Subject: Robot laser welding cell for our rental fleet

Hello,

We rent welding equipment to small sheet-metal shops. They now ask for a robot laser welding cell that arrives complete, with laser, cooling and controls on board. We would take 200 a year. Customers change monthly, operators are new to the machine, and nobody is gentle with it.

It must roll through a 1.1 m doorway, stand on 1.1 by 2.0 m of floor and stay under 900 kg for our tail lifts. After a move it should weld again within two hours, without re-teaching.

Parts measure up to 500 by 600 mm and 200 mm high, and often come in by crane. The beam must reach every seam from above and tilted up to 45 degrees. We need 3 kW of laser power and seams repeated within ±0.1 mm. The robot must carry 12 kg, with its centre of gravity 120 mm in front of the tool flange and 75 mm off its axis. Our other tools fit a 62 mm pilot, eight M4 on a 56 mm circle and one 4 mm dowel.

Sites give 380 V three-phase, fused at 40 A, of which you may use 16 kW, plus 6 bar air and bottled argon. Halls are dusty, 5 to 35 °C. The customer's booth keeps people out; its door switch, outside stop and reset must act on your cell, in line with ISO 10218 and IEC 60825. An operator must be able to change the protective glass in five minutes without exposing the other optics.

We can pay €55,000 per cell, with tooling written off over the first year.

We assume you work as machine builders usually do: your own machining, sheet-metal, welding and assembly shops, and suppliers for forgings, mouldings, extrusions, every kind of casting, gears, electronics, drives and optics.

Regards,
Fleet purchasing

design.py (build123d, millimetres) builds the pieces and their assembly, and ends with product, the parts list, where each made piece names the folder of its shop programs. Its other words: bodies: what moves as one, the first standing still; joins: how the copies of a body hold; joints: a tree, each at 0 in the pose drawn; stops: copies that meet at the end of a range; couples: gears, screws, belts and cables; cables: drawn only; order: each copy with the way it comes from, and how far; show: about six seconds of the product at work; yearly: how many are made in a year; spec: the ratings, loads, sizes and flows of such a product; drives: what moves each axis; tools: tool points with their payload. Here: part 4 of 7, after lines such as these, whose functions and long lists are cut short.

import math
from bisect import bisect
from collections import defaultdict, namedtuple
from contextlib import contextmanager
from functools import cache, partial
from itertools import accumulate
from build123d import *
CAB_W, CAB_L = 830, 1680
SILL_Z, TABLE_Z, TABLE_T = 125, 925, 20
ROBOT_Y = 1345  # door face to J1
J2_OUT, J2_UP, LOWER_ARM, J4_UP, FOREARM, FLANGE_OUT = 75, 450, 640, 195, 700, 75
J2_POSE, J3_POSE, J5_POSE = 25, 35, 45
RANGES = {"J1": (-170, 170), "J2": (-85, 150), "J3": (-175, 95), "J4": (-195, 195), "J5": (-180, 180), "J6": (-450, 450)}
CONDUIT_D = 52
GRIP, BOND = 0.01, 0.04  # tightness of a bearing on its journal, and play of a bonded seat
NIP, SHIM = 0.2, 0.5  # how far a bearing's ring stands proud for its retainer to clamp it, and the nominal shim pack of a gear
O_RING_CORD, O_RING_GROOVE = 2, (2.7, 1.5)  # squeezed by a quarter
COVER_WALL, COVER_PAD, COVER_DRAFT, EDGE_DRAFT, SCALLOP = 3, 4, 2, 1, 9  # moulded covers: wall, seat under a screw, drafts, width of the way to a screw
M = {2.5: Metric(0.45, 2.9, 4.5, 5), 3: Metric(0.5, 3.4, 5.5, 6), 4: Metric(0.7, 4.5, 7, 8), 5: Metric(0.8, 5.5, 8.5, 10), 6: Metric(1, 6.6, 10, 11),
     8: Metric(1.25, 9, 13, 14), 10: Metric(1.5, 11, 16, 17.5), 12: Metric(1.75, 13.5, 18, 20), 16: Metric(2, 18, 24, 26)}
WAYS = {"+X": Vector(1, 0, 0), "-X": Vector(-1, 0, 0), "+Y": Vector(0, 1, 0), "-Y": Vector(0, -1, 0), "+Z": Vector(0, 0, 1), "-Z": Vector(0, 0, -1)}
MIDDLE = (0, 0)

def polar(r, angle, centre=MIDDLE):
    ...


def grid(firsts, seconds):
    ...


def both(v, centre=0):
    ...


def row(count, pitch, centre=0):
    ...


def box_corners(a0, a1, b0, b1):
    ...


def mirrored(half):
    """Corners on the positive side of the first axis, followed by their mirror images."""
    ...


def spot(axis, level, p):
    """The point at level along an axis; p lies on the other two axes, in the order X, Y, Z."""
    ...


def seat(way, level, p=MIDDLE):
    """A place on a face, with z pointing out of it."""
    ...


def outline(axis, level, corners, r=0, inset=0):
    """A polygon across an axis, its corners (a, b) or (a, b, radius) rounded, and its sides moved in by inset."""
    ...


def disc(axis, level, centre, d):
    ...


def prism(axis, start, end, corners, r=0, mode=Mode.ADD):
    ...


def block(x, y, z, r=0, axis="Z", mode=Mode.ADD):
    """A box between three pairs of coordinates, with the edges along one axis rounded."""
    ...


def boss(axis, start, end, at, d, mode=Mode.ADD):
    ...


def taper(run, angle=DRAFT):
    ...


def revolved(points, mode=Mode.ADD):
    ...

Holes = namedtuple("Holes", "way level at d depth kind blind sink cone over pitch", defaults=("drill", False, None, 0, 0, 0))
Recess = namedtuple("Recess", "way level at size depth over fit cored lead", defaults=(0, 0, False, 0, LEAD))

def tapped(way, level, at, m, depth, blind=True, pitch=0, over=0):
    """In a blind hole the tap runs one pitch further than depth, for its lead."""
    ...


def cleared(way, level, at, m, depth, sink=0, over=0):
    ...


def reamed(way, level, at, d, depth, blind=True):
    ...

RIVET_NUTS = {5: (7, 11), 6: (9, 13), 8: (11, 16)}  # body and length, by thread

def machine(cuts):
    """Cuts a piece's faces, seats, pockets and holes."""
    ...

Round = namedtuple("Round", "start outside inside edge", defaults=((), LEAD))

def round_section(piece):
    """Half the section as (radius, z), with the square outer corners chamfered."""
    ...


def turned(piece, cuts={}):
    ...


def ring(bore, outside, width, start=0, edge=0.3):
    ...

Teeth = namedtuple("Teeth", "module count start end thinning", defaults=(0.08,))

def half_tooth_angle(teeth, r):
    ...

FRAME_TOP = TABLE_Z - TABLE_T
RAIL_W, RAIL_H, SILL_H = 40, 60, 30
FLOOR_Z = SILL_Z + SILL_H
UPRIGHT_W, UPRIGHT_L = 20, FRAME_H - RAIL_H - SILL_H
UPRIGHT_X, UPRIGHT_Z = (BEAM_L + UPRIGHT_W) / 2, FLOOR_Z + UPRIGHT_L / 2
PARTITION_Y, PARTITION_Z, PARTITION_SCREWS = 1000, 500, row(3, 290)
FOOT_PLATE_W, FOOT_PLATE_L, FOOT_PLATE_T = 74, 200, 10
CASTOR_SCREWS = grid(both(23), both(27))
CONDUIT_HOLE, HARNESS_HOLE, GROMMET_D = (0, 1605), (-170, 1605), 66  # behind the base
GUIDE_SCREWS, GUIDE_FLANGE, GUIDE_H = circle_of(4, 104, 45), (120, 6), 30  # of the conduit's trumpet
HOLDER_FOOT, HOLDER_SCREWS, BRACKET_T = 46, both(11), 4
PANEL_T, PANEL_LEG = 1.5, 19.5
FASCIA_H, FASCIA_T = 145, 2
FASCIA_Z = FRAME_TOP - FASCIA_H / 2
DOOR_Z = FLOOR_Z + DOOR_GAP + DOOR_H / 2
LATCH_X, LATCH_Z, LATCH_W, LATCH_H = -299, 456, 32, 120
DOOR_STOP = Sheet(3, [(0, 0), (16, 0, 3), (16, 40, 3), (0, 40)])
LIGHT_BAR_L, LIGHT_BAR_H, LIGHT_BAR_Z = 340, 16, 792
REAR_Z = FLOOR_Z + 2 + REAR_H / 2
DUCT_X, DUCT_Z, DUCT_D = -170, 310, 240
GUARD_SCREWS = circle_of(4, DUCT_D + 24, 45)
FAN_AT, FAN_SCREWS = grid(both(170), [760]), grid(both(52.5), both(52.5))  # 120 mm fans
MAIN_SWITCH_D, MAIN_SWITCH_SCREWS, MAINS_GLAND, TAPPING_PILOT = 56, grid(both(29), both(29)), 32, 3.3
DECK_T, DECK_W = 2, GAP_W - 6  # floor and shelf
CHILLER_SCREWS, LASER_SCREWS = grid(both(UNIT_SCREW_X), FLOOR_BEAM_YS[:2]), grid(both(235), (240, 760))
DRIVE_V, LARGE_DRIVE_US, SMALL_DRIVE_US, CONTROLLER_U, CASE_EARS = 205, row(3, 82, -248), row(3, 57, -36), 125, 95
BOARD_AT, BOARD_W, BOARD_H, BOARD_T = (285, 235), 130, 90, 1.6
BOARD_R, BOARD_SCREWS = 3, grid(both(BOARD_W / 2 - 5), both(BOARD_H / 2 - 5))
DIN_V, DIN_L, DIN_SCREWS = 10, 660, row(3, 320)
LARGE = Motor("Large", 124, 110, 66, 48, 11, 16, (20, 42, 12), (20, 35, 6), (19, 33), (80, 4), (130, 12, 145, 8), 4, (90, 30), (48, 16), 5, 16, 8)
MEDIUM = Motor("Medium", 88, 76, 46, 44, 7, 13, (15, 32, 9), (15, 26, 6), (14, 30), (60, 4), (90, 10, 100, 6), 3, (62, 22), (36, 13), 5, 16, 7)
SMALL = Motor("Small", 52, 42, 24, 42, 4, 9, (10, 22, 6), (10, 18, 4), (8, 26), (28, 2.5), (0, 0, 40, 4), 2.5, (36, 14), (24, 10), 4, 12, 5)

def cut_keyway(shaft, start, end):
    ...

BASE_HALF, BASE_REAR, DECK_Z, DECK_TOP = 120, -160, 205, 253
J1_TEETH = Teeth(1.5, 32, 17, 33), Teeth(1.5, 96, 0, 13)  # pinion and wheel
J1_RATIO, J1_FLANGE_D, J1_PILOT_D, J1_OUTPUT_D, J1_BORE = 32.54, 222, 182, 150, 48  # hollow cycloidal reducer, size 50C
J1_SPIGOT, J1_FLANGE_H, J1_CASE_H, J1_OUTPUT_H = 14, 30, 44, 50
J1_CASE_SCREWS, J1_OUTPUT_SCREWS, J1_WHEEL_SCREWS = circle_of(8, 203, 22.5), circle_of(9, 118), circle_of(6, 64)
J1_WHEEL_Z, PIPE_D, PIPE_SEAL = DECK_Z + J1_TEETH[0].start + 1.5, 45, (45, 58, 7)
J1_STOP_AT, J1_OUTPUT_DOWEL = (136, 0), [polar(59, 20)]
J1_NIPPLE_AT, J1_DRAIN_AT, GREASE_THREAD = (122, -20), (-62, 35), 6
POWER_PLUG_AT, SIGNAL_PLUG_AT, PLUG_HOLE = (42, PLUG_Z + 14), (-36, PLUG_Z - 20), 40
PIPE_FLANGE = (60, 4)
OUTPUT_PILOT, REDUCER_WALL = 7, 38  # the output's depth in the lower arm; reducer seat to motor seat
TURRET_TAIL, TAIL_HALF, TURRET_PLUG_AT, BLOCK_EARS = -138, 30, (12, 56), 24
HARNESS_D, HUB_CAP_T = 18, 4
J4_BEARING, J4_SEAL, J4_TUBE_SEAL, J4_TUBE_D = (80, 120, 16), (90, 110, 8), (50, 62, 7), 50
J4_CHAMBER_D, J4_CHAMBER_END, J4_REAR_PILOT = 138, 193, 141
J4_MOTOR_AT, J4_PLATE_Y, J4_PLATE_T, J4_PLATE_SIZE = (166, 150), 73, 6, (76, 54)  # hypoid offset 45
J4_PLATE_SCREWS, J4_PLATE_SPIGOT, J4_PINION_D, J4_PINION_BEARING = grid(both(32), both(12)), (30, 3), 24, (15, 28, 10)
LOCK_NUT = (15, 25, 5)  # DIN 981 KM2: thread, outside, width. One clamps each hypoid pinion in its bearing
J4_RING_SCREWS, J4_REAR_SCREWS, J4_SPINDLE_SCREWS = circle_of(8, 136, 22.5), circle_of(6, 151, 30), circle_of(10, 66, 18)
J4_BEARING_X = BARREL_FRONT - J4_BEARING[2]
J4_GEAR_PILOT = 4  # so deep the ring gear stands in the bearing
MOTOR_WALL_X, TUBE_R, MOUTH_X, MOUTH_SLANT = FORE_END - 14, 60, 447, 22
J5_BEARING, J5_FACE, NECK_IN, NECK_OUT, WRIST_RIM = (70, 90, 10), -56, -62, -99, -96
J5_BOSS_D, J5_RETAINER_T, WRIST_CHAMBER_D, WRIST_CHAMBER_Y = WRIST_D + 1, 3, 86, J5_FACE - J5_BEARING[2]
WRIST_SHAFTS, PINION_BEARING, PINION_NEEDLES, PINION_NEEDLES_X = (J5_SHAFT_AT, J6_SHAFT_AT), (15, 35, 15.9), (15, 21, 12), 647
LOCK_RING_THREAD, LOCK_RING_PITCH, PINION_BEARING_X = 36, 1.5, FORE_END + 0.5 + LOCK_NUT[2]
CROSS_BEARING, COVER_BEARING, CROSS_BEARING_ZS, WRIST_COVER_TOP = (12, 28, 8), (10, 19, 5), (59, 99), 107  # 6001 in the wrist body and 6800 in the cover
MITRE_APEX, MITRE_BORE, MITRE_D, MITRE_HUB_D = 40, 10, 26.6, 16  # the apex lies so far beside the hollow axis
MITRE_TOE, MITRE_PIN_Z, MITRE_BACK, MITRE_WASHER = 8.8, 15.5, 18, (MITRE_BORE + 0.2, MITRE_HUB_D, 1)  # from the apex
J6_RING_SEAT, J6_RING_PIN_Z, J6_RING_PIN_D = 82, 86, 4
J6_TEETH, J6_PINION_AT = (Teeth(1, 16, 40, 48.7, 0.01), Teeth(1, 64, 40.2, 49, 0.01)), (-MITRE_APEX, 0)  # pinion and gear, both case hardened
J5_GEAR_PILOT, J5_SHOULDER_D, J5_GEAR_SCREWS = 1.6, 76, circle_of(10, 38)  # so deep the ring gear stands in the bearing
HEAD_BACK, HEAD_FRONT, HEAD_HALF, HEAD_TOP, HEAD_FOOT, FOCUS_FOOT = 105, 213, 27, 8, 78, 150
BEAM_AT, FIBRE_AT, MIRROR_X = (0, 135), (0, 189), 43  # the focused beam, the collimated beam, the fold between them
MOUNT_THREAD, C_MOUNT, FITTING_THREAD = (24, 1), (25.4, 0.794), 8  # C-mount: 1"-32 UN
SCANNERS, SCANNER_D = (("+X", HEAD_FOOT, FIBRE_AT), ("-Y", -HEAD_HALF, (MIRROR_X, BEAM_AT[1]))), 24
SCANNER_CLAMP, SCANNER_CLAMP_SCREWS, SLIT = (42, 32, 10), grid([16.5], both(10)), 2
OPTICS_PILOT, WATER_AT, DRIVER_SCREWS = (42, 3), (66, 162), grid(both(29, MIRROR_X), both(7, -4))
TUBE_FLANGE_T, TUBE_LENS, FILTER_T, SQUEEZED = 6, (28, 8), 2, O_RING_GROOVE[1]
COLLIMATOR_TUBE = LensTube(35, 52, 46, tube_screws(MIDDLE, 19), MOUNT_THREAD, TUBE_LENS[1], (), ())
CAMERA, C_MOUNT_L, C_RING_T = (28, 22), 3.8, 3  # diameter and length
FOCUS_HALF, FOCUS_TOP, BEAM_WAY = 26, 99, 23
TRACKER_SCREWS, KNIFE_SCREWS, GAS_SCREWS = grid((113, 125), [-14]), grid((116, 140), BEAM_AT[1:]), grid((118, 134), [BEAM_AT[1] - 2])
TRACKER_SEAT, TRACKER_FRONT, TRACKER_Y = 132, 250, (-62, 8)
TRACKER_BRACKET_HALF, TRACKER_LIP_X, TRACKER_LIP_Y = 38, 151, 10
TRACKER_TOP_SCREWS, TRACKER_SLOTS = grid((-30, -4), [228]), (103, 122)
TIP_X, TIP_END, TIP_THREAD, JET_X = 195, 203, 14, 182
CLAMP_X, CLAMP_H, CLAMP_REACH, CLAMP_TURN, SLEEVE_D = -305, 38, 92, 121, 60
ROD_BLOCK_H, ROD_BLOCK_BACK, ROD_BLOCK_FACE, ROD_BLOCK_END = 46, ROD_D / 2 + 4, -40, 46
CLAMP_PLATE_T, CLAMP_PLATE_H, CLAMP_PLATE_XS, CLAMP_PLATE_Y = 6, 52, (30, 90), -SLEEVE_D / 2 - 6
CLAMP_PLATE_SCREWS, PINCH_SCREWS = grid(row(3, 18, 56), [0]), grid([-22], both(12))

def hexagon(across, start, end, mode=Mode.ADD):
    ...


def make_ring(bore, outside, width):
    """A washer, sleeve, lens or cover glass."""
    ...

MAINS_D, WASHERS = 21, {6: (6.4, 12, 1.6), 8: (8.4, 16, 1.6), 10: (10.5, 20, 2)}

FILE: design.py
J1_REDUCER_CUTS = {
    "case": cleared("+Z", J1_FLANGE_H, J1_CASE_SCREWS, 10, J1_FLANGE_H, 10.5)._replace(d=12),  # ISO 273 coarse
    "output": cleared("-Z", 1 - J1_SPIGOT, J1_OUTPUT_SCREWS, 10, J1_OUTPUT_H + J1_SPIGOT - 1, 11),
    "dowel": reamed("+Z", J1_OUTPUT_H, J1_OUTPUT_DOWEL, 8, 10),
    "input": tapped("-Z", J1_WHEEL_Z + J1_TEETH[1].end - 2 - DECK_TOP, J1_WHEEL_SCREWS, 5, 12)}
J1_INPUT_D, J1_INPUT_TOP, J1_O_RINGS, SPIGOT_RING_Z = 75.96, 22, (96, 136), -8


def cut_o_ring_groove(bore, face):
    wide, deep = O_RING_GROOVE
    revolved(box_corners(*both(wide / 2, (bore + O_RING_CORD) / 2), face - deep, face), Mode.SUBTRACT)


def grooved_spigot(d):
    wide, deep = O_RING_GROOVE
    return [(d - 0.04, SPIGOT_RING_Z - wide / 2), (d - 2 * deep, SPIGOT_RING_Z + wide / 2), (d - 0.04, 0)]


@cache
def make_j1_reducer_case():
    return turned(Round(-J1_SPIGOT, [*grooved_spigot(J1_PILOT_D), (J1_FLANGE_D, J1_FLANGE_H), (J1_PILOT_D, J1_CASE_H)], [(J1_OUTPUT_D + 0.4, J1_CASE_H)]), {"screws": J1_REDUCER_CUTS["case"]})


@cache
def make_j1_reducer_output():
    with BuildPart() as part:
        revolved(round_section(Round(1 - J1_SPIGOT, [(J1_OUTPUT_D - 0.04, J1_OUTPUT_H)], [(J1_INPUT_D + 0.1, J1_INPUT_TOP - 8.1), (J1_INPUT_D + 8.4, J1_INPUT_TOP + 0.1), (PIPE_D + 0.1, J1_OUTPUT_H - PIPE_FLANGE[1]), (PIPE_FLANGE[0] + 0.5, J1_OUTPUT_H)])))
        for bore in J1_O_RINGS:
            cut_o_ring_groove(bore, J1_OUTPUT_H)
        machine({name: J1_REDUCER_CUTS[name] for name in ("output", "dowel")})
    return part.part


@cache
def make_j1_reducer_input():
    screws = J1_REDUCER_CUTS["input"]
    return turned(Round(screws.level, [(J1_INPUT_D, J1_INPUT_TOP - 8), (J1_INPUT_D + 8, J1_INPUT_TOP)], [(J1_BORE + 1, J1_INPUT_TOP)]), {"screws": screws})


def reducer_cuts(r):
    return {"case": cleared("+Z", r.flange[1], r.case_screws, r.case_m, r.flange[1], r.case_m + 0.5),
            "output": tapped("+Z", r.output[1], r.output_screws, r.output_m, 2 * r.output_m), "pin": reamed("+Z", r.output[1], r.pin_at, r.pin[0], 2 * r.output_m)}


def reducer_o_ring(r):
    return r.output[0] - 12


def input_sizes(r):
    """Diameter of the input gear's hub, and where it begins and ends along the motor's shaft."""
    return r.motor.tip[0] + 13, r.motor.pilot[1] + 1.2, r.motor.tip[1] + 22


@cache
def make_reducer_case(r):
    return turned(Round(-r.spigot[1], [*grooved_spigot(r.spigot[0]), r.flange], [(r.output[0] + 0.4, r.flange[1])]), {"screws": reducer_cuts(r)["case"]})


@cache
def make_reducer_output(r):
    hub, _, end = input_sizes(r)
    with BuildPart() as part:
        revolved(round_section(Round(1 - r.spigot[1], [(r.output[0] - 0.04, r.output[1])], [(hub + 0.4, end + 0.2 - REDUCER_WALL), (0, r.output[1])])))
        cut_o_ring_groove(reducer_o_ring(r), r.output[1])
        machine({name: reducer_cuts(r)[name] for name in ("output", "pin")})
    return part.part


@cache
def make_reducer_input(r):
    (hub, start, end), (d, tip) = input_sizes(r), r.motor.tip
    with BuildPart() as part:
        revolved(round_section(Round(start, [(hub, tip + 4), (hub - 8, end)], [(d + BOND, tip + 1), (0, end)])))
        cut_keyway(d, start, tip)
    return part.part


J4_GEAR_FACE, J4_GEAR_WEB, J4_PINION_BEARING_Z = J4_MOTOR_AT[0] + 12.3, 187, J4_PLATE_T + J4_PLATE_SPIGOT[1]
J5_GEAR_FACE, J5_GEAR_WEB, J6_GEAR_FACE = 72.2, 70.5, 90.8
PINION_START, PINION_SHOULDER_D, PINION_BEARING_Z = J4_PINION_BEARING_Z - LOCK_NUT[2], 19, PINION_BEARING_X - MOTOR_WALL_X  # along the motor's shaft
J4_GEAR_CUTS = {"screws": cleared("-Z", J4_GEAR_WEB, J4_SPINDLE_SCREWS, 6, J4_BEARING_X + J4_GEAR_PILOT - J4_GEAR_WEB)}
J5_GEAR_CUTS = {"screws": cleared("+Z", J5_GEAR_WEB, J5_GEAR_SCREWS, 4, J5_GEAR_WEB + WRIST_CHAMBER_Y + J5_GEAR_PILOT)}
SHIMS = {"J4 gear shim": (J4_BEARING[0], J4_SEAL[0]), "J5 gear shim": (J5_BEARING[0], J5_SHOULDER_D), "J6 gear shim": (COVER_BEARING[0], 16),
         "J4 pinion shim": (J4_PINION_BEARING[0], PINION_SHOULDER_D), "Pinion shim": (25, PINION_BEARING[1])}  # bore and outside


@cache
def make_shim(name):
    bore, outside = SHIMS[name]
    return make_ring(bore + 0.1, outside - 0.1, SHIM)


@cache
def make_j4_ring_gear():
    """It is centred in the bearing's inner ring."""
    end = J4_BEARING_X + J4_GEAR_PILOT
    return turned(Round(J4_GEAR_FACE, [(132, J4_CHAMBER_END - 3), (J4_SEAL[0], J4_BEARING_X - SHIM), (J4_BEARING[0] - 0.02, end)], [(96, J4_GEAR_WEB), (J4_TUBE_D + 2, end)]), J4_GEAR_CUTS)


def hypoid_pinion(outside):
    """Its shank is threaded for the lock nut, and keyed and bonded on the motor's shaft."""
    d, tip = SMALL.tip
    with BuildPart() as part:
        revolved(round_section(Round(PINION_START, outside, [(d + BOND, tip + 1), (0, outside[-1][1])], 0.3)))
        cut_keyway(d, PINION_START, tip)
    return part.part


@cache
def make_j4_hypoid_pinion():
    bore, _, width = J4_PINION_BEARING
    return hypoid_pinion([(LOCK_NUT[0], J4_PINION_BEARING_Z), (bore + GRIP, J4_PINION_BEARING_Z + width + SHIM), (PINION_SHOULDER_D, 31), (J4_PINION_D, 57)])


@cache
def make_wrist_pinion():
    bore, _, width = PINION_BEARING
    return hypoid_pinion([(LOCK_NUT[0], PINION_BEARING_Z), (bore + GRIP, PINION_BEARING_Z + width), (PINION_SHOULDER_D, 45), (14, 105), (PINION_NEEDLES[0], 153)])


@cache
def make_j5_ring_gear():
    """It is centred in the bearing's inner ring, and holds the cross shaft's bearing in."""
    seat_z, room = -WRIST_CHAMBER_Y, (CROSS_BEARING[1] + 0.1, CROSS_BEARING_ZS[0] + CROSS_BEARING[2] + 0.1)
    return turned(Round(seat_z - J5_GEAR_PILOT, [(J5_BEARING[0] - 0.02, seat_z + SHIM), (J5_SHOULDER_D, 68), (84, J5_GEAR_FACE)], [room, (23, J5_GEAR_WEB), (60, J5_GEAR_FACE)], 0.3), J5_GEAR_CUTS)


@cache
def make_j6_ring_gear():
    """Its hub is slotted for the drive pin."""
    with BuildPart() as part:
        revolved(round_section(Round(J6_RING_SEAT, [(22, J6_GEAR_FACE), (80, 95), (22, 97), (12.6, CROSS_BEARING_ZS[1])], [(COVER_BEARING[0] + 0.03, CROSS_BEARING_ZS[1])], 0.3)))
        block(both(12), both(J6_RING_PIN_D / 2 + 0.01), (J6_RING_SEAT, J6_RING_PIN_Z + J6_RING_PIN_D / 2 + 0.1), mode=Mode.SUBTRACT)
    return part.part


MITRE_MODULE, MITRE_TEETH, J6_PINION_TURN = 1.25, 20, 180 / J6_TEETH[0].count
MITRE_PHASE = (180 - J6_PINION_TURN - 180 / MITRE_TEETH) % (360 / MITRE_TEETH)  # the driven gear's first tooth, from its pin


def mitre_gap(z):
    """The gap after the tooth on +X, across the axis at z. The teeth are involutes on the back cone, and taper to the apex."""
    spread = Teeth(MITRE_MODULE, MITRE_TEETH * math.sqrt(2), 0, 0, 0.05)
    pitch, middle = spread.module * spread.count / 2, 180 / MITRE_TEETH

    def corner(height, side):
        r = (pitch + height * MITRE_MODULE) / math.sqrt(2)
        return (*polar(r * z / (MITRE_MODULE * MITRE_TEETH - r), middle + side * (middle - math.sqrt(2) * half_tooth_angle(spread, r * math.sqrt(2)))), z)

    flanks = [[corner(height, side) for height in (-0.8, 0.2, 1.2)[::-side]] for side in (-1, 1)]
    return Face(Wire([Edge.make_three_point_arc(*flanks[0]), Edge.make_line(flanks[0][2], flanks[1][0]), Edge.make_three_point_arc(*flanks[1]),
                      *Wire.make_polygon([flanks[1][2], corner(-1.25, 1), corner(-1.25, -1), flanks[0][0]], close=False).edges()]))


@cache
def make_mitre_gear(phase=0):
    """z = 0 is the apex of the pitch cone. The hub leaves 0.1 of end play."""
    pitch, step, bore, end = MITRE_MODULE * MITRE_TEETH / 2, MITRE_MODULE / math.sqrt(2), MITRE_BORE / 2 + 0.01, MITRE_BACK - 0.1
    tips, heel = (pitch + step) / (pitch - step), MITRE_PIN_Z - 1.6
    gap = Solid.make_loft([mitre_gap(z).outer_wire() for z in (MITRE_TOE - 1, heel + 1)], ruled=True)
    with BuildPart() as part:
        revolved([(bore, MITRE_TOE), (MITRE_TOE * tips, MITRE_TOE), (MITRE_D / 2, MITRE_D / 2 / tips), (MITRE_D / 2, 2 * pitch - MITRE_D / 2), (2 * pitch - heel, heel),
                  (MITRE_HUB_D / 2, heel), (MITRE_HUB_D / 2, end), (bore, end)])
        with PolarLocations(0, MITRE_TEETH, phase):
            add(gap, mode=Mode.SUBTRACT)
        machine({"pin": Holes("+X", MITRE_HUB_D / 2, [(0, MITRE_PIN_Z)], 3, MITRE_HUB_D)})
    return part.part


# ---------------------------------------------------------------- plugs and conduit fittings
BASE_PLUG_OUT, BASE_PLUG_IN, BASE_OUTLET = 44, 22, (28, 0, 28)
BLOCK_H, BLOCK_W, BLOCK_L, EAR_T = 22, 26, 38, 3
HOLDER_D, HOLDER_W, COLLAR_W = 76, 36, 16
HOLDER_SPLIT, HOLDER_RIBS = 70, (-70, -35, 0, 35)  # the angles of the catch and of the ribs
HOLDER_THREADS = tapped("-X", -HOLDER_FOOT, grid(HOLDER_SCREWS, [0]), 6, 10)


@cache
def make_base_plug():
    """Keyed round socket with its angled plug, whose cable leaves toward +x, close along the base."""
    with BuildPart() as part:
        revolved(round_section(Round(-BASE_PLUG_IN, [(PLUG_HOLE, 0), (50, 4), (44, 14), (38, BASE_PLUG_OUT - 8), (38, BASE_PLUG_OUT, 24)], edge=1.5)))
        boss("X", 0, BASE_OUTLET[0], [BASE_OUTLET[1:]], 25)
    return part.part


SOCKET_OUT, SOCKET_THREAD_L, SOCKET_OUTLET = 35, 13, (26, -14.5)  # the outlet's reach, and its depth under the cap


@cache
def make_harness_socket():
    """Keyed bulkhead socket with its plug; inside the hub, the harness leaves its angled back toward +y."""
    reach, depth = SOCKET_OUTLET
    with BuildPart() as part:
        revolved(round_section(Round(depth - 9.5, [(34, -3), (46, 0), (PLUG_HOLE, SOCKET_THREAD_L), (36, SOCKET_OUT - 7), (36, SOCKET_OUT, HARNESS_D + 4)], edge=1)))
        boss("Y", 0, reach, [(0, depth)], HARNESS_D + 2)
    return part.part


@cache
def make_plug_block():
    """Junction of the harness, a plain block with a screw ear at each end."""
    with BuildPart() as part:
        block(both(BLOCK_EARS + 5), both(7), (0, EAR_T), 3)
        block(both(BLOCK_L / 2), both(BLOCK_W / 2), (0, BLOCK_H), 3)
        boss("Z", 0, EAR_T, grid(both(BLOCK_EARS), [0]), M[4].clear, Mode.SUBTRACT)
    return part.part


def toggle_catch(r, angle, half):
    """Two cheeks that jut from a ring of radius r, and the lever that lies between them."""
    def placed(corners):
        return [(*polar(b, angle + 90, polar(r + a, angle)), *radius) for a, b, *radius in corners]

    for side in (-1, 1):
        prism("Z", *sorted((side * (half - 4), side * half)), placed([(-8, -14), (17, -10, 4), (17, 9, 4), (-8, 14)]))
    prism("Z", 4 - half, half - 4, placed([(-8, -12), (8, -12), (6, -24, 1.5), (10, -25, 1.5), (20, -6, 6), (14, 7, 3), (-8, 10)]))


def hinge_knuckles(r, angle, half):
    boss("Z", -half, half, [polar(r + 3, angle)], 13)
    for z in both(half / 3):
        boss("Z", z - 0.5, z + 0.5, [polar(r + 6, angle)], 12, Mode.SUBTRACT)
    boss("Z", -half - 1, half + 1, [polar(r + 4, angle)], 5)


@cache
def make_conduit_holder(play=2):
    """Two ribbed jaws, with a hinge on one side and a toggle catch on the other; the foot faces -x. They let the conduit slide, or, without play, grip it."""
    r, half, rim = HOLDER_D / 2, HOLDER_W / 2, 7
    with BuildPart() as part:
        revolved(round_section(Round(-half, [(HOLDER_D, rim - half), (HOLDER_D - 7, half - rim), (HOLDER_D, half)], edge=2)))
        prism("Z", 1 - half, half - 1, mirrored([(-14, r - 5), (4 - HOLDER_FOOT, 19), (-HOLDER_FOOT, 19)]))
        for angle in HOLDER_RIBS:
            prism("Z", rim - half, half - rim, [polar(b, angle + 90, polar(a, angle)) for a, b in box_corners(r - 6, r - 1, -2, 2)])
        toggle_catch(r, HOLDER_SPLIT, half - 5)
        hinge_knuckles(r, HOLDER_SPLIT + 180, half - 2)
        boss("Z", *both(HOLDER_W / 2), [MIDDLE], CONDUIT_D + play, Mode.SUBTRACT)
        machine({"screws": HOLDER_THREADS})
    return part.part


@cache
def make_stop_collar():
    """Two halves, clipped into the conduit's ribs."""
    return ring(CONDUIT_D, HOLDER_D - 4, COLLAR_W, edge=3)


@cache
def make_conduit_trumpet():
    """A smooth throat through the table, with a round lip that the conduit slides over whichever way it leans."""
    throat, lip, (flange, thick) = CONDUIT_D / 2 + 3, CONDUIT_D / 2 + 19, GUIDE_FLANGE
    with BuildPart() as part:
        revolved([(throat, -TABLE_T - 4, 2), (GROMMET_D / 2 - 0.3, -TABLE_T - 4), (GROMMET_D / 2 - 0.3, 0), (flange / 2, 0), (flange / 2, thick), (lip, thick), (lip, GUIDE_H, 3),
                  (throat + 8, GUIDE_H, 6), (throat, GUIDE_H / 3, 60)])
        boss("Z", 0, thick, GUIDE_SCREWS, M[6].clear, Mode.SUBTRACT)
    return part.part


SLEEVE_TOP, GUIDE_RING_Z, GUIDE_RING = 40, -37, (90, 15)  # outside diameter and thickness
END_HOLDER_THREADS = tapped("-Y", CLAMP_PLATE_Y, [(x - CLAMP_REACH, z) for x, z in CLAMP_PLATE_SCREWS[1:]], 5, 9, False)


@cache
def make_end_holder():
    """Two square jaws round the end sleeve, with a hinge behind, a toggle catch at the end, and a foot for the plate."""
    half, foot = -CLAMP_PLATE_Y, ROD_BLOCK_END + 1 - CLAMP_REACH
    with BuildPart() as part:
        prism("Z", *both(CLAMP_H / 2), [(foot, -half), (half - 12, -half), (half, 12 - half), (half, half - 18), (half - 18, half), (18 - half, half), (-half, half - 18), (-half, -8), (foot, -16)], 2)
        toggle_catch(half, -8, CLAMP_H / 2 - 3)
        hinge_knuckles(half, 150, CLAMP_H / 2 - 2)
        boss("Z", *both(CLAMP_H / 2), [MIDDLE], SLEEVE_D, Mode.SUBTRACT)
        machine({"screws": END_HOLDER_THREADS})
    return part.part


@cache
def make_end_sleeve():
    """End of the conduit, with a thick guide ring on three stays that keeps the leads from kinking."""
    r = (GUIDE_RING[0] - GUIDE_RING[1]) / 2
    with BuildPart() as part:
        revolved(round_section(Round(-CLAMP_H / 2 - 4, [(SLEEVE_D + 10, -CLAMP_H / 2), (SLEEVE_D, SLEEVE_TOP - 6), (SLEEVE_D, SLEEVE_TOP, CONDUIT_D + 3)], [(CONDUIT_D + 1, SLEEVE_TOP)])))
        with Locations((0, 0, GUIDE_RING_Z)):
            Torus(r, GUIDE_RING[1] / 2)
        for angle in (70, 190, 310):
            loft([disc("Z", z, polar(at, angle), 6) for z, at in ((-CLAMP_H / 2 - 2, SLEEVE_D / 2 + 0.5), (GUIDE_RING_Z + 1, r))])
    return part.part


@cache
def make_sleeve_nut():
    """The sleeve's domed nut, which closes it on the conduit."""
    low, top, bore = CLAMP_H / 2, SLEEVE_TOP + 4, CONDUIT_D / 2 + 0.5
    with BuildPart() as part:
        revolved([(SLEEVE_D / 2, low), (SLEEVE_D / 2 + 5, low), (SLEEVE_D / 2 + 5, top - 9, 20), (bore + 1, top), (bore, top), (bore, SLEEVE_TOP), (bore + 1.5, SLEEVE_TOP), (SLEEVE_D / 2, SLEEVE_TOP - 5)])
    return part.part


BATTERY_HOLDER, CELL_PITCH, CELL_UP = (66, 58, 12), 15.8, 8.5
CELL_FUSE, CELL_FUSE_AT = (9, 14, 6), (37, -19)
CELL_D, CELL_L, CELL_BAY = 14.3, 50.3, 14.6  # IEC 60086 size AA


@cache
def make_battery_holder():
    with BuildPart() as part:
        block(both(BATTERY_HOLDER[0] / 2), both(BATTERY_HOLDER[1] / 2), (0, BATTERY_HOLDER[2]), 2)
        boss("Y", *both(CELL_L / 2), grid(row(4, CELL_PITCH), [CELL_UP]), CELL_BAY, Mode.SUBTRACT)
        for x in row(4, CELL_PITCH):
            block(both(CELL_BAY / 2, x), both(CELL_L / 2), (CELL_UP, BATTERY_HOLDER[2]), mode=Mode.SUBTRACT)
    return part.part


@cache
def make_cell_fuse():
    with BuildPart() as part:
        block(both(CELL_FUSE[0] / 2), both(CELL_FUSE[1] / 2), (0, CELL_FUSE[2]), 1)
    return part.part


# ---------------------------------------------------------------- bought parts of the head
QBH_L, QBH_WATER, SCANNER_L, FITTING_L = 62, (22, 11), 27, 16  # the socket's water ports: reach and height
COLLIMATOR_F = 50
FIBRE_END = COLLIMATOR_F + TUBE_LENS[1] / 2 - COLLIMATOR_TUBE.height
DRIVER_BOX = (5, 78), (-35, 15), (HEAD_FRONT, HEAD_FRONT + 22)
TRACKER_NECK, TRACKER_SLOPE = TRACKER_LIP_X + 0.5, 15  # its broad front begins under the bracket's lip, and leans back from there
TRACKER_PROFILE = [(TRACKER_SEAT + 4, TRACKER_FRONT - 7), (TRACKER_SEAT, TRACKER_FRONT - 11), (TRACKER_SEAT, 214), (140, 207), (222, 170), (244, 179), (255, 205), (246, 220),
                   (238, TRACKER_FRONT - taper(238 - TRACKER_NECK, TRACKER_SLOPE)), (TRACKER_NECK, TRACKER_FRONT), (TRACKER_NECK, TRACKER_FRONT - 7)]
TRACKER_LID = [(138, 236), (138, 215), (222, 176), (240, 183), (249, 205), (238, 220), (160, 241)]
TRACKER_LID_SCREWS = [(143, 232), (143, 218), (165, 234), (222, 183), (241, 207)]
TRACKER_FRONT_SCREWS = [(x, TRACKER_FRONT - taper(x - TRACKER_NECK, TRACKER_SLOPE)) for x in (182, 228)]
TRACKER_WINDOW = [(240, 181), (247.5, 180), (257, 202.5), (250, 204)], [(243, 186), (252, 184), (258, 198), (250, 200)]
TRACKER_THREADS = tapped("-X", TRACKER_SEAT, TRACKER_TOP_SCREWS, 4, 10)
DRIVER_CUTS = {"screws": cleared("+Z", DRIVER_BOX[2][1], DRIVER_SCREWS, 3, 22, 15), "window": Recess("+Z", DRIVER_BOX[2][1] + 2, (MIRROR_X, -10), (28, 32, 2), 1)}
KNIFE_T, KNIFE_HALF, KNIFE_PIPE_D, JET_HEAD = 13, 21, 5, (9, 9, 30)  # the slot nozzle's height, depth and width
KNIFE_OUT, KNIFE_MIDDLE = FOCUS_HALF + KNIFE_T, FOCUS_HALF + 7
KNIFE_CUTS = {"screws": cleared("+Y", KNIFE_OUT, KNIFE_SCREWS, 4, KNIFE_T, 4), "air inlet": tapped("-X", 98, [(KNIFE_MIDDLE, BEAM_AT[1] - 12)], FITTING_THREAD, 8, True, 1)}
SCANNER_SHAFT, MIRROR_D, MIRROR_FOOT = (6, -20), 18, -17
DICHROIC = (22, 2)  # width and thickness. The collimated beam is 10 across at most, and fills under two thirds of either mirror


@cache
def make_camera():
    with BuildPart() as part:
        revolved(round_section(Round(0, [CAMERA], edge=0.3)))
        boss("Z", 0, 6, [MIDDLE], C_MOUNT[0], Mode.SUBTRACT)
    return part.part


@cache
def make_c_mount_ring():
    end = C_RING_T + C_MOUNT_L
    return turned(Round(-C_MOUNT_L, [(C_MOUNT[0], 0), (CAMERA[0], C_RING_T), (C_MOUNT[0], end)], [(21, end)], 0.3))


@cache
def make_fibre_socket():
    with BuildPart() as part:
        revolved(round_section(Round(-7, [(MOUNT_THREAD[0], 0), (32, 22), (27, 30), (22, QBH_L - 10), (22, QBH_L, 12)], [(12, FIBRE_END), (0, QBH_L)], 1)))
        for side in (-1, 1):
            boss("X", side * 12, side * QBH_WATER[0], [(0, QBH_WATER[1])], 9)
    return part.part


def mirror_blade(long, thick):
    return [polar(b * thick / 2, 45, polar(a * long / 2, -45)) for a, b in box_corners(-1, 1, -1, 1)]


@cache
def make_scanner():
    """Galvanometer with a plain barrel, and a slotted shaft for its mirror."""
    with BuildPart() as part:
        revolved(round_section(Round(SCANNER_SHAFT[1], [(SCANNER_SHAFT[0], -14), (SCANNER_D - 0.02, SCANNER_CLAMP[2]), (SCANNER_D + 2, SCANNER_L)], edge=0.3)))
        prism("Z", SCANNER_SHAFT[1], MIRROR_FOOT, mirror_blade(8, DICHROIC[1] + BOND), mode=Mode.SUBTRACT)
    return part.part


@cache
def make_fold_mirror():
    """A rod with its end at 45 degrees."""
    middle = MIRROR_X - HEAD_FOOT
    with BuildPart() as part:
        boss("Z", middle - MIRROR_D, MIRROR_FOOT, [MIDDLE], MIRROR_D)
        split(bisect_by=Plane((0, 0, middle), z_dir=(0, 1, 1)))
        boss("Z", SCANNER_SHAFT[1], MIRROR_FOOT, [MIDDLE], SCANNER_SHAFT[0] + BOND, Mode.SUBTRACT)
    return part.part


@cache
def make_dichroic_mirror():
    """It turns the laser's beam to the nozzle, and lets visible light through to the camera."""
    with BuildPart() as part:
        prism("Z", -HEAD_HALF - MIRROR_D / 2, MIRROR_FOOT, mirror_blade(*DICHROIC))
    return part.part


@cache
def make_thumb_screw():
    return turned(Round(-12, [(4, 0), (8, 6), (16, 9.5)], edge=0.4))


@cache
def make_tube_fitting():
    with BuildPart() as part:
        revolved(round_section(Round(-6, [(FITTING_THREAD, 0), (11, FITTING_L)])))
        hexagon(12, 0, 5)
        boss("Z", -6, FITTING_L, [MIDDLE], 4, Mode.SUBTRACT)
    return part.part


@cache
def make_scanner_driver():
    with BuildPart() as part:
        block(*DRIVER_BOX, 3)
        chamfer(part.faces().sort_by(Axis.Z)[-1].edges(), 2)
        block(both(23, MIRROR_X), both(20, -10), (DRIVER_BOX[2][1], DRIVER_CUTS["window"].level), 3)
        machine(DRIVER_CUTS)
    return part.part


@cache
def make_driver_window():
    with BuildPart() as part:
        block(both(13.9), both(15.9), (0, 1), 2)
    return part.part


@cache
def make_seam_tracker():
    """Case with a screwed lid on each side, and a stepped spatter window on its end."""
    with BuildPart() as part:
        loft([outline("Y", y, TRACKER_PROFILE, inset=inset) for y, inset in zip(sorted((*TRACKER_Y, TRACKER_Y[0] + 3, TRACKER_Y[1] - 3)), (2, 0, 0, 2))], ruled=True)
        for y, way in zip(TRACKER_Y, (-1, 1)):
            prism("Y", y, y + 1.5 * way, TRACKER_LID, 4)
            boss("Y", y + 0.5 * way, y + 1.5 * way, TRACKER_LID_SCREWS, 5, Mode.SUBTRACT)
        for inset, corners in zip((5, 12), TRACKER_WINDOW):
            prism("Y", TRACKER_Y[0] + inset, TRACKER_Y[1] - inset, corners)
        for x, z in TRACKER_FRONT_SCREWS:
            boss("Z", z - 2, z + 2, grid([x], both(28, sum(TRACKER_Y) / 2)), 5, Mode.SUBTRACT)
        shoulder = [(TRACKER_SEAT - 1, -TRACKER_BRACKET_HALF), (TRACKER_NECK + 0.5, -TRACKER_BRACKET_HALF), (TRACKER_NECK + 0.5, TRACKER_Y[0] + 9), (TRACKER_NECK + 7, TRACKER_Y[0] - 2), (TRACKER_SEAT - 1, TRACKER_Y[0] - 2)]
        prism("Z", BEAM_AT[1], TRACKER_FRONT + 1, shoulder, mode=Mode.SUBTRACT)
        machine({"screws": TRACKER_THREADS})
    return part.part


@cache
def make_air_knife():
    """Manifold, a thin pipe, and the slot nozzle that blows spatter off the beam."""
    inlet, pipe, cross = KNIFE_CUTS["air inlet"], (KNIFE_MIDDLE, BEAM_AT[1] + 11), sum(x for x, _ in KNIFE_SCREWS) / 2
    high, deep, wide = JET_HEAD
    with BuildPart() as part:
        block((inlet.level, FOCUS_FOOT - 5), (FOCUS_HALF, KNIFE_OUT), both(KNIFE_HALF, BEAM_AT[1]), 2, "Y")
        boss("X", FOCUS_FOOT - 5, JET_X, [pipe], KNIFE_PIPE_D)
        block(both(high / 2, JET_X), both(deep / 2, KNIFE_MIDDLE), both(wide / 2, BEAM_AT[1]), 2, "Z")
        machine(KNIFE_CUTS)
        boss("X", inlet.level, cross, inlet.at, 4, Mode.SUBTRACT)
        boss("X", cross, JET_X, [pipe], 4, Mode.SUBTRACT)
        boss("Z", inlet.at[0][1] - 1, pipe[1] + 2.5, grid((cross, JET_X), pipe[:1]), 4.5, Mode.SUBTRACT)
        block(both(0.5, JET_X), (FOCUS_HALF, KNIFE_MIDDLE), both(7, BEAM_AT[1]), mode=Mode.SUBTRACT)
    return part.part


# ---------------------------------------------------------------- bought parts of the cabinet
PLATE_Z = SILL_Z - FOOT_PLATE_T
FOOT_D, FOOT_PAD_H, FOOT_STUD_TOP = 76, 20, 160
WHEEL_D, WHEEL_W, TRAIL, CASTOR_T, SWIVEL_Z = 75, 30, 30, 4, 100


@cache
def make_levelling_foot():
    with BuildPart() as part:
        revolved(round_section(Round(0, [(FOOT_D - 4, 3), (FOOT_D, FOOT_PAD_H - 2), (FOOT_D, FOOT_PAD_H + 2, FOOT_D - 12), (16, FOOT_STUD_TOP)], edge=1)))
        hexagon(30, FOOT_PAD_H + 2, FOOT_PAD_H + 14)
    return part.part


@cache
def make_castor_plate():
    with BuildPart() as part:
        block(both(32), both(36), (PLATE_Z - CASTOR_T, PLATE_Z), 8)
        revolved(round_section(Round(SWIVEL_Z - 9, [(26, SWIVEL_Z - 6.1), (14, SWIVEL_Z + 0.1), (54, PLATE_Z - CASTOR_T)])))
        boss("Z", PLATE_Z - CASTOR_T, PLATE_Z, CASTOR_SCREWS, M[8].clear, Mode.SUBTRACT)
    return part.part


@cache
def make_castor_fork():
    """Pressed fork with its axle and brake pedal."""
    axle, half = (TRAIL, WHEEL_D / 2), WHEEL_W / 2 + 1
    with BuildPart() as part:
        prism("Y", *both(half + 3), [(-27, SWIVEL_Z), (-27, 72, 30), (TRAIL - 6, axle[1] - 12, 8), (TRAIL + 12, axle[1] - 12, 8), (TRAIL + 12, 76), (52, 84), (52, SWIVEL_Z - 6), (34, SWIVEL_Z)])
        block((-40, 60), both(half), (0, SWIVEL_Z - 6), mode=Mode.SUBTRACT)
        prism("Y", *both(half), [(46, SWIVEL_Z - 5), (50, SWIVEL_Z - 9), (66, SWIVEL_Z - 9), (86, SWIVEL_Z + 1), (85, SWIVEL_Z + 3), (65, SWIVEL_Z - 6)])
        boss("Z", SWIVEL_Z - 6, SWIVEL_Z, [MIDDLE], 14.1, Mode.SUBTRACT)
        boss("Y", *both(half), [axle], 10)
        for side in (-1, 1):
            boss("Y", side * (half + 3), side * (half + 4), [axle], 15)
    return part.part


@cache
def make_castor_wheel():
    with BuildPart() as part:
        revolved([(5.05, -WHEEL_W / 2), (WHEEL_D / 2, -WHEEL_W / 2, 9), (WHEEL_D / 2, WHEEL_W / 2, 9), (5.05, WHEEL_W / 2)])
    return part.part


# Panel fittings: z = 0 is the panel's outer face, and z points out.
SWITCH_THREAD, SWITCH_DEPTH, STOP_STROKE = 22, 42, 4
LATCH_FACE, LATCH_DEPTH, LATCH_AXIS, LATCH_CAM = 6, PANEL_LEG + DOOR_STOP.t + 0.6, (0, -32), (58, 3)
LATCH_THREADS = tapped("-Z", 0, grid([0], both(LATCH_H / 2 - 8)), 4, LATCH_FACE - 0.6, False)
LATCH_CAM_THREAD = tapped("-Z", -LATCH_DEPTH - LATCH_CAM[1], [MIDDLE], 5, 10)


@cache
def make_switch_body():
    return turned(Round(-SWITCH_DEPTH, [(SWITCH_THREAD - 2, -22), (SWITCH_THREAD, 0), (29, 5)], [(0, -14), (12.1, 5)]))


@cache
def make_selector_knob():
    return turned(Round(-13.9, [(12, 5.2), (26, 15)], edge=1.5))


@cache
def make_stop_button():
    with BuildPart() as part:
        revolved([(0, STOP_STROKE - 14), (6, STOP_STROKE - 14), (6, 6 + STOP_STROKE), (13, 6 + STOP_STROKE), (13, 20), (19, 22), (19, 32, 5), (0, 34)])
    return part.part


@cache
def make_port():
    """Bulkhead socket under an oblong flap."""
    with BuildPart() as part:
        revolved(round_section(Round(-SWITCH_DEPTH, [(SWITCH_THREAD - 2, -22), (SWITCH_THREAD, 0)])))
        block(both(22), both(16), (0, 5), 3)
        block(both(14), both(10), (3, 5), 2, mode=Mode.SUBTRACT)
    return part.part


@cache
def make_gas_inlet():
    with BuildPart() as part:
        revolved(round_section(Round(-30, [(12, -16), (SWITCH_THREAD, 0), (14, 24)])))
        hexagon(27, 0, 6)
        boss("Z", -30, 24, [MIDDLE], 6, Mode.SUBTRACT)
    return part.part


@cache
def make_light_bar():
    with BuildPart() as part:
        block(both(LIGHT_BAR_L / 2 - 0.3), both(LIGHT_BAR_H / 2 - 0.3), (-FASCIA_T, 1.5), 1)
        block(both(LIGHT_BAR_L / 2 + 10), both(LIGHT_BAR_H / 2 + 7), (-12, -FASCIA_T), 2)
    return part.part


@cache
def make_latch_housing():
    with BuildPart() as part:
        block(both(LATCH_W / 2), both(LATCH_H / 2), (0, LATCH_FACE), 2)
        block(both(LATCH_W / 2 - 4), both(LATCH_H / 2 - 16.5), (2 - LATCH_DEPTH, 0), 2)
        block(both(9), (LATCH_AXIS[1] + 14, LATCH_H / 2 - 20), (LATCH_FACE - 2, LATCH_FACE), 2, mode=Mode.SUBTRACT)
        machine({"screws": LATCH_THREADS, "barrel": Holes("+Z", LATCH_FACE, [LATCH_AXIS], 14.1, LATCH_FACE + LATCH_DEPTH, sink=(19.2, 8))})
    return part.part


@cache
def make_latch_barrel():
    with BuildPart() as part:
        revolved(round_section(Round(-LATCH_DEPTH, [(14, LATCH_FACE - 7.9), (19, LATCH_FACE)])))
        block(both(4), both(4), (0.2 - LATCH_DEPTH - LATCH_CAM[1], -LATCH_DEPTH))
        block(both(1), both(6), (LATCH_FACE - 4, LATCH_FACE), mode=Mode.SUBTRACT)
        machine({"screw": LATCH_CAM_THREAD})
    return part.part


@cache
def make_latch_cam():
    with BuildPart() as part:
        block((-LATCH_CAM[0] - 2, 10), both(9), (-LATCH_DEPTH - LATCH_CAM[1], -LATCH_DEPTH), 5)
        block(both(4.03), both(4.03), (-LATCH_DEPTH - LATCH_CAM[1], -LATCH_DEPTH), mode=Mode.SUBTRACT)
    return part.part


LOCK_REACH, LOCK_THREAD_L = CAB_W / 2 - UPRIGHT_X - UPRIGHT_W / 2, 12


@cache
def make_panel_lock():
    """Captive screw lock with a slot for its key."""
    with BuildPart() as part:
        revolved(round_section(Round(-LOCK_REACH - LOCK_THREAD_L, [(6, 0.5 - LOCK_REACH), (16, 0), (30, 2), (30, 5, 24)])))
        boss("Z", 3, 5, [MIDDLE], 18, Mode.SUBTRACT)
        block(both(1.2), both(7), (0, 3), mode=Mode.SUBTRACT)
    return part.part


MAIN_SWITCH_DEPTH = 70


@cache
def make_main_switch():
    with BuildPart() as part:
        block(both(36), both(36), (0, 6), 5)
        boss("Z", -MAIN_SWITCH_DEPTH, 0, [MIDDLE], MAIN_SWITCH_D)
        boss("Z", 0, 6, MAIN_SWITCH_SCREWS, M[4].clear, Mode.SUBTRACT)
        boss("Z", -20, 6, [MIDDLE], 10.1, Mode.SUBTRACT)
    return part.part


@cache
def make_main_switch_handle():
    with BuildPart() as part:
        revolved(round_section(Round(-19.9, [(10, 6.2), (54, 14)], edge=1)))
        block(both(6), both(26), (14, 32), 3)
    return part.part


FAN_SIDE, FAN_DEPTH = 120, 38


@cache
def make_fan_frame():
    with BuildPart() as part:
        block(both(FAN_SIDE / 2), both(FAN_SIDE / 2), (0, FAN_DEPTH), 6)
        boss("Z", 0, FAN_DEPTH, [MIDDLE], FAN_SIDE - 4, Mode.SUBTRACT)
        for x, y in ((FAN_SIDE / 2 - 1, 2), (2, FAN_SIDE / 2 - 1)):
            block(both(x), both(y), (0, 3))
        revolved(round_section(Round(0, [(46, 5), (20.2, 28)])))
        for y in row(11, 10):  # finger guard
            block(both(FAN_SIDE / 2 - 1), both(0.8, y), (FAN_DEPTH - 1.6, FAN_DEPTH))
        boss("Z", 0, FAN_DEPTH, FAN_SCREWS, TAPPING_PILOT, Mode.SUBTRACT)
    return part.part

@cache
def make_fan_rotor():
    with BuildPart() as part:
        for k in range(7):
            loft([outline("Z", z, [polar(r, k * 360 / 7 + twist + a) for r, a in ((21, -4), (56, -1.5), (56, 1.5), (21, 4))]) for z, twist in ((8, 0), (32, 34))])
        revolved(round_section(Round(5.2, [(46, FAN_DEPTH - 3)], [(20.3, 28.2), (0, FAN_DEPTH - 3)])))
    return part.part


# Units in the cabinet. A case stands on z = 0; ears: where its screws go.
Case = namedtuple("Case", "w h depth ears screw")
CHILLER_Y, LASER_Y = 450, 500
CHILLER = Case(600, 700, 385, tuple((x, y - CHILLER_Y) for x, y in CHILLER_SCREWS), 6)
LASER = Case(440, 620, 222, tuple((x, y - LASER_Y) for x, y in LASER_SCREWS), 5)  # 19 inch, five units
EARS = grid([0], both(CASE_EARS))
LARGE_DRIVE, SMALL_DRIVE, CONTROLLER, RESISTOR = Case(75, 170, 180, EARS, 4), Case(50, 170, 150, EARS, 4), Case(140, 170, 120, EARS, 4), Case(60, 170, 30, EARS, 4)
GAS_VALVE = Case(30, 36, 62, grid([0], both(26)), 4)
DUCT_SPIGOT, DUCT_START = 30, CHILLER_Y + CHILLER.h / 2


def cased(case):
    """The box with its ears and cooling slots."""
    block(both(case.w / 2), both(case.h / 2), (0, case.depth), 3)
    for x, y in case.ears:
        block(sorted((x + math.copysign(9, x), -9 * (not x))), both(12, y) if x else sorted((0, y + math.copysign(8, y))), (0, EAR_T), 3)
    boss("Z", 0, EAR_T, case.ears, M[case.screw].clear, Mode.SUBTRACT)
    for z in row(int(case.depth / 32), 20, case.depth / 2):
        block(both(case.w / 2 - 10), (-case.h / 2, 3 - case.h / 2), both(3, z), mode=Mode.SUBTRACT)


@cache
def make_case(case):
    with BuildPart() as part:
        cased(case)
    return part.part


@cache
def make_chiller():
    with BuildPart() as part:
        cased(CHILLER)
        boss("Y", CHILLER.h / 2, CHILLER.h / 2 + DUCT_SPIGOT, [(DUCT_X, DUCT_Z - FLOOR_Z - DECK_T)], DUCT_D - 2.4)
    return part.part


@cache
def make_duct():
    return ring(DUCT_D - 2, DUCT_D, CAB_L - PANEL_T - DUCT_START, edge=0)


GUARD_T = 2


@cache
def make_outlet_guard():
    """Wire rings on two crossed spokes with eyes."""
    with BuildPart() as part:
        for d in range(DUCT_D - 20, 10, -20):
            add(ring(d - 3, d, GUARD_T, edge=0))
        for angle in (45, 135):
            prism("Z", 0, GUARD_T, [polar(DUCT_D / 2 + 12, angle + a) for a in (-0.6, 0.6, 179.4, 180.6)])
        boss("Z", 0, GUARD_T, GUARD_SCREWS, 10)
        boss("Z", 0, GUARD_T, GUARD_SCREWS, M[4].clear, Mode.SUBTRACT)
    return part.part


DIN_W, DIN_H = 35, 7.5  # IEC 60715 top-hat rail
Module = namedtuple("Module", "w h depth tiers pitch", defaults=(1, 10))
BREAKER, TERMINALS, CONTACTOR, LOGIC_SUPPLY, SCANNER_SUPPLY = Module(54, 85, 72), Module(90, 56, 48), Module(45, 80, 90), Module(63, 125, 115), Module(40, 90, 100)
SAFETY_RELAY, MOTOR_TERMINALS, TIER = Module(45, 100, 115, 2), Module(90, 104, 85, 3, 6.5), 12


def shoulder(module, tier):
    """Where a row of terminals lies: off the rail's middle, and above its foot."""
    return module.h / 2 - 7 - TIER * tier, 0.7 * module.depth - TIER * (module.tiers - 1 - tier)


@cache
def make_din_rail():
    with BuildPart() as part:
        prism("X", *both(DIN_L / 2), [(y, z) for z, y in mirrored([(0, 13.5), (DIN_H - 1, 13.5), (DIN_H - 1, DIN_W / 2), (DIN_H, DIN_W / 2), (DIN_H, 12.5), (1, 12.5)])])
        boss("Z", 0, 1, grid(DIN_SCREWS, [0]), M[4].clear, Mode.SUBTRACT)
    return part.part


@cache
def make_module(module):
    """Switchgear that clips over the rail, with a row of terminals on each shoulder."""
    w, h, depth, tiers, pitch = module
    rows = [shoulder(module, tier) for tier in range(tiers)]
    steps = [(z, y + side) for y, z in rows for side in (7, 7 - TIER)]
    with BuildPart() as part:
        prism("X", *both(w / 2), [(y, z) for z, y in mirrored([(4, h / 2), *steps, (depth, steps[-1][1])])])
        prism("X", *both(w / 2), [(y, z) for z, y in mirrored([(4, DIN_W / 2 - 0.6), (DIN_H - 1, DIN_W / 2 - 0.6), (DIN_H - 1, DIN_W / 2), (DIN_H, DIN_W / 2)])], mode=Mode.SUBTRACT)
        for y, z in rows:
            boss("Z", z - 4, z, grid(row(int(w / (pitch + 1)), pitch), both(y)), 0.6 * pitch, Mode.SUBTRACT)
    return part.part


PILLAR_H = 10
BOARD_CUTS = {"screws": Holes("+Z", BOARD_T, BOARD_SCREWS, 3.2, BOARD_T)}


@cache
def make_brake_board():
    with BuildPart() as part:
        block(both(BOARD_W / 2), both(BOARD_H / 2), (0, BOARD_T), BOARD_R)
        machine(BOARD_CUTS)
    return part.part


# ---------------------------------------------------------------- where each copy sits, what carries it, and the order of assembly
WORLD, ALONG, ACROSS, OVER = Location(), seat("+X", 0), seat("-Y", 0), Rot(180, 0, 0)
BASE = Pos(0, ROBOT_Y, TABLE_Z) * Rot(0, 0, -90)
ARM = BASE * Pos(J2_OUT, 0, J2_UP) * Rot(0, J2_POSE, 0)
ELBOW = ARM * Pos(0, 0, LOWER_ARM) * Rot(0, J3_POSE, 0)
FORE = ELBOW * Pos(0, 0, J4_UP)
WRIST = FORE * Pos(FOREARM, 0, 0) * Rot(0, J5_POSE, 0)
TOOL = WRIST * Pos(FLANGE_OUT, 0, 0)
FASTENERS = {"Cap": "ISO4762 M", "Button": "ISO7380 M", "Countersunk": "ISO10642 M", "Set": "ISO4026 M", "Tapping": "TAPPING "}
BALL_BEARINGS = {LARGE.bearing: "6004", MEDIUM.bearing: "6002", SMALL.bearing: "6900", CROSS_BEARING: "6001", COVER_BEARING: "6800"}
places, bodies, standard = defaultdict(list), defaultdict(list), {}
joins, joints, couples, stops, order = [], [], [], [], []
benches = [order]


def point(frame, p=(0, 0, 0)):
    return [round(v, 3) for v in (frame * Pos(*p)).position]


def heading(frame, way=(0, 0, 1)):
    return [round(v, 5) for v in (frame * Pos(*way)).position - frame.position]


def copies_of(body, name, *where):
    names = [f"{name}-{len(places[name]) + k + 1}" for k in range(len(where))]
    places[name] += where
    bodies[body] += names
    return names


def step(copies, frame, *moves, **more):
    """moves: the way out, in the frame's coordinates; a plain number runs along z."""
    path = [heading(frame, m if isinstance(m, tuple) else (0, 0, m)) for m in moves]
    way = {"path": path} if len(path) > 1 else {"from": [round(v, 5) for v in Vector(path[0]).normalized()], "travel": round(Vector(path[0]).length, 1)} if path else {}
    benches[-1].append({"put": copies, **way, **more})


def put(body, name, where, *moves, **held):
    """One copy, or a list of them that come the same way. held: the join, and the copies that it is made to."""
    several = isinstance(where, list)
    names = copies_of(body, name, *(where if several else [where]))
    step(names, where[0] if several else where, *moves)
    for kind, others in held.items():
        joins.extend([one, other, kind] for one in names for other in ([others] if isinstance(others, str) else others))
    return names if several else names[0]


def put_unit(parts, frame, *moves):
    """The parts of a bought unit, as (body, name, place)."""
    names = [copies_of(*part)[0] for part in parts]
    step(names, frame, *moves)
    return names


@contextmanager
def bench(name, frame, *moves, **more):
    """What is put inside is built aside, and then brought in as one."""
    benches.append([])
    yield
    steps = benches.pop()
    benches[-1].append({"group": name, "steps": steps})
    step(["@" + name], frame, *moves, **more)


def screw(body, frame, holes, length, kind="Cap", m=None, then=None, dry=False):
    """A screw in each hole of a pattern, its head on the face or in the counterbore. then: its further way out, in the frame's coordinates.
    Cap, countersunk and set screws are coated with thread lock, which also seals those that reach a grease room; dry ones are for plastics and earths."""
    m = m or next(size for size, metric in M.items() if metric.clear == holes.d)
    name = f"{kind} screw {'M' * (kind != 'Tapping')}{m}x{length}" + ", thread lock" * (kind not in ("Button", "Tapping") and not dry)
    standard[name] = {"bought": f"{FASTENERS[kind]}{m}x{length}", "finish": "blackened steel" if kind in ("Cap", "Set") else "zinc steel"}
    sunk = holes.sink[1] if holes.sink else (holes.cone - 2.24 * m) / 2 if holes.cone else 0
    names = copies_of(body, name, *(frame * seat(holes.way, holes.level, p) * Pos(0, 0, -sunk) for p in holes.at))
    step(names, frame, tuple(WAYS[holes.way] * (length + sunk + 2)), *(then or ()))
    return names


def screw_on(body, frame, way, level, at, m, length, kind="Cap", then=None, dry=False):
    return screw(body, frame, Holes(way, level, at, m, 0), length, kind, m, then, dry)


def screw_on_washers(body, frame, way, level, at, m, length, dry=False):
    standard[f"Washer M{m}"] = {"bought": f"ISO7089 M{m}"}
    put(body, f"Washer M{m}", [frame * seat(way, level, p) for p in at], 10)
    screw_on(body, frame, way, level + WASHERS[m][2] * (1 if "+" in way else -1), at, m, length, dry=dry)


def cover_screws(body, frame, rim, at):
    screw_on(body, frame, "+Y", rim + COVER_PAD, at, 4, 12, dry=True)


def rivet_nuts(host, way, level, at, m):
    put("frame", f"Rivet nut M{m}", [seat(way, level, p) for p in at], RIVET_NUTS[m][1] + 2, crimp=host)


def grease_ports(body, frame, way, level, drain, inlet):
    screw_on(body, frame, way, level, [drain], GREASE_THREAD, 8, "Set")
    put(body, "Grease nipple", frame * seat(way, level, inlet), 10)


def dowel(body, frame, holes, length, sunk, into, *moves):
    name = f"Dowel {holes.d}x{length}"
    standard[name] = {"bought": f"ISO2338 {holes.d}x{length}"}
    return put(body, name, [frame * seat(holes.way, holes.level, p) * Pos(0, 0, -sunk) for p in holes.at], *(moves or [sunk + 2]), press=into)


def cross_pin(body, frame, holes, length, into, *moves):
    """A spring pin through a shaft, standing out evenly on both sides."""
    put(body, f"Spring pin {holes.d}x{length}", frame * seat(holes.way, -length / 2, holes.at[0]), *moves, press=into)


def diamond_pin(body, frame, holes, centre, length, sunk, into):
    """In the last of the holes, relieved toward the dowel or pilot that centres the piece, and set with retaining compound."""
    here, there = (spot(holes.way, holes.level, p) for p in (holes.at[-1], centre))
    put(body, f"Diamond pin {holes.d}", frame * Plane(here, x_dir=here - there, z_dir=WAYS[holes.way]).location * Pos(0, 0, -sunk), sunk + 2, glue=into)


def locating_pins(body, frame, holes, length, sunk, into):
    dowel(body, frame, holes._replace(at=holes.at[:1]), length, sunk, into)
    diamond_pin(body, frame, holes, holes.at[0], length, sunk, into)


def ball_bearing(size, inner_body, outer_body, where, *moves):
    name = f"Bearing {BALL_BEARINGS[size]}"
    standard[f"{name} inner"] = standard[f"{name} outer"] = {"bought": name.upper()}
    return put_unit([(inner_body, f"{name} inner", where), (outer_body, f"{name} outer", where)], where, *moves)


def bearing(name, inner_body, outer_body, where, *moves):
    return put_unit([(inner_body, f"{name} bearing inner", where), (outer_body, f"{name} bearing outer", where)], where, *moves)


def o_ring_name(bore):
    standard[f"O-ring {bore}"] = {"bought": f"ORING {bore}x{O_RING_CORD}", "material": "rubber NBR", "finish": "black rubber"}
    return f"O-ring {bore}"


def o_ring(body, bore, face):
    put(body, o_ring_name(bore), face * Pos(0, 0, O_RING_CORD / 2 - O_RING_GROOVE[1]), 10)


def spigot_ring(body, d, case):
    step(copies_of(body, o_ring_name(round(d - 2 * O_RING_GROOVE[1])), case * Pos(0, 0, SPIGOT_RING_Z)), case, in_place="opened")


def joint(name, on, frame, moves=None, kind="hinge", **more):
    joints.append({"name": name, "type": kind, "on": on, "moves": moves or name, "at": point(frame), "axis": heading(frame), **more})


def axis_joint(name, on, moves, frame, pose=0, **more):
    """The range is the bare arm's. The controller also keeps the head, its rod and the conduit clear of forearm and table, which no range can say"""
    joint(name, on, frame, moves, range=[limit - pose for limit in RANGES[name]], **more)


def couple(follows, drive, ratio, between, **more):
    couples.append({"follows": follows, "drive": drive, "ratio": round(ratio, 4), "between": between, **more})


def press(*pairs):
    joins.extend([a, b, "press"] for a, b in pairs)


# The cabinet's frame: MAG welded in a jig, then powder coated. The earth studs are stud welded.
def corner(sx, sy, z):
    return Pos(sx * CAB_W / 2, (sy + 1) * CAB_L / 2, z) * Rot(180 * (sy > 0), 180 * (sx > 0), 0)


def from_corner(sx, sy, p):
    return Pos(sx * (CAB_W / 2 - p[0]), CAB_L / 2 + sy * (CAB_L / 2 - p[1]), 0)


def upright_panel(origin, inward):
    """The place of a panel that is drawn as seen from inside."""
    return Plane(origin, x_dir=WAYS["+Z"].cross(Vector(inward)), z_dir=inward).location


SIDES, CORNERS = (-1, 1), grid((-1, 1), (-1, 1))
DOOR_PLACE, FASCIA_PLACE = upright_panel((0, 0, DOOR_Z), (0, 1, 0)), upright_panel((0, 0, FASCIA_Z), (0, 1, 0))
REAR_PLACE, PARTITION_PLACE = upright_panel((0, CAB_L, REAR_Z), (0, -1, 0)), upright_panel((0, PARTITION_Y, PARTITION_Z), (0, 1, 0))
SILL_MID, RAIL_MID = SILL_Z + SILL_H / 2, FRAME_TOP - RAIL_H / 2
UPRIGHT_IN, SIDE_IN = UPRIGHT_X - UPRIGHT_W / 2, CAB_W / 2 - PANEL_T
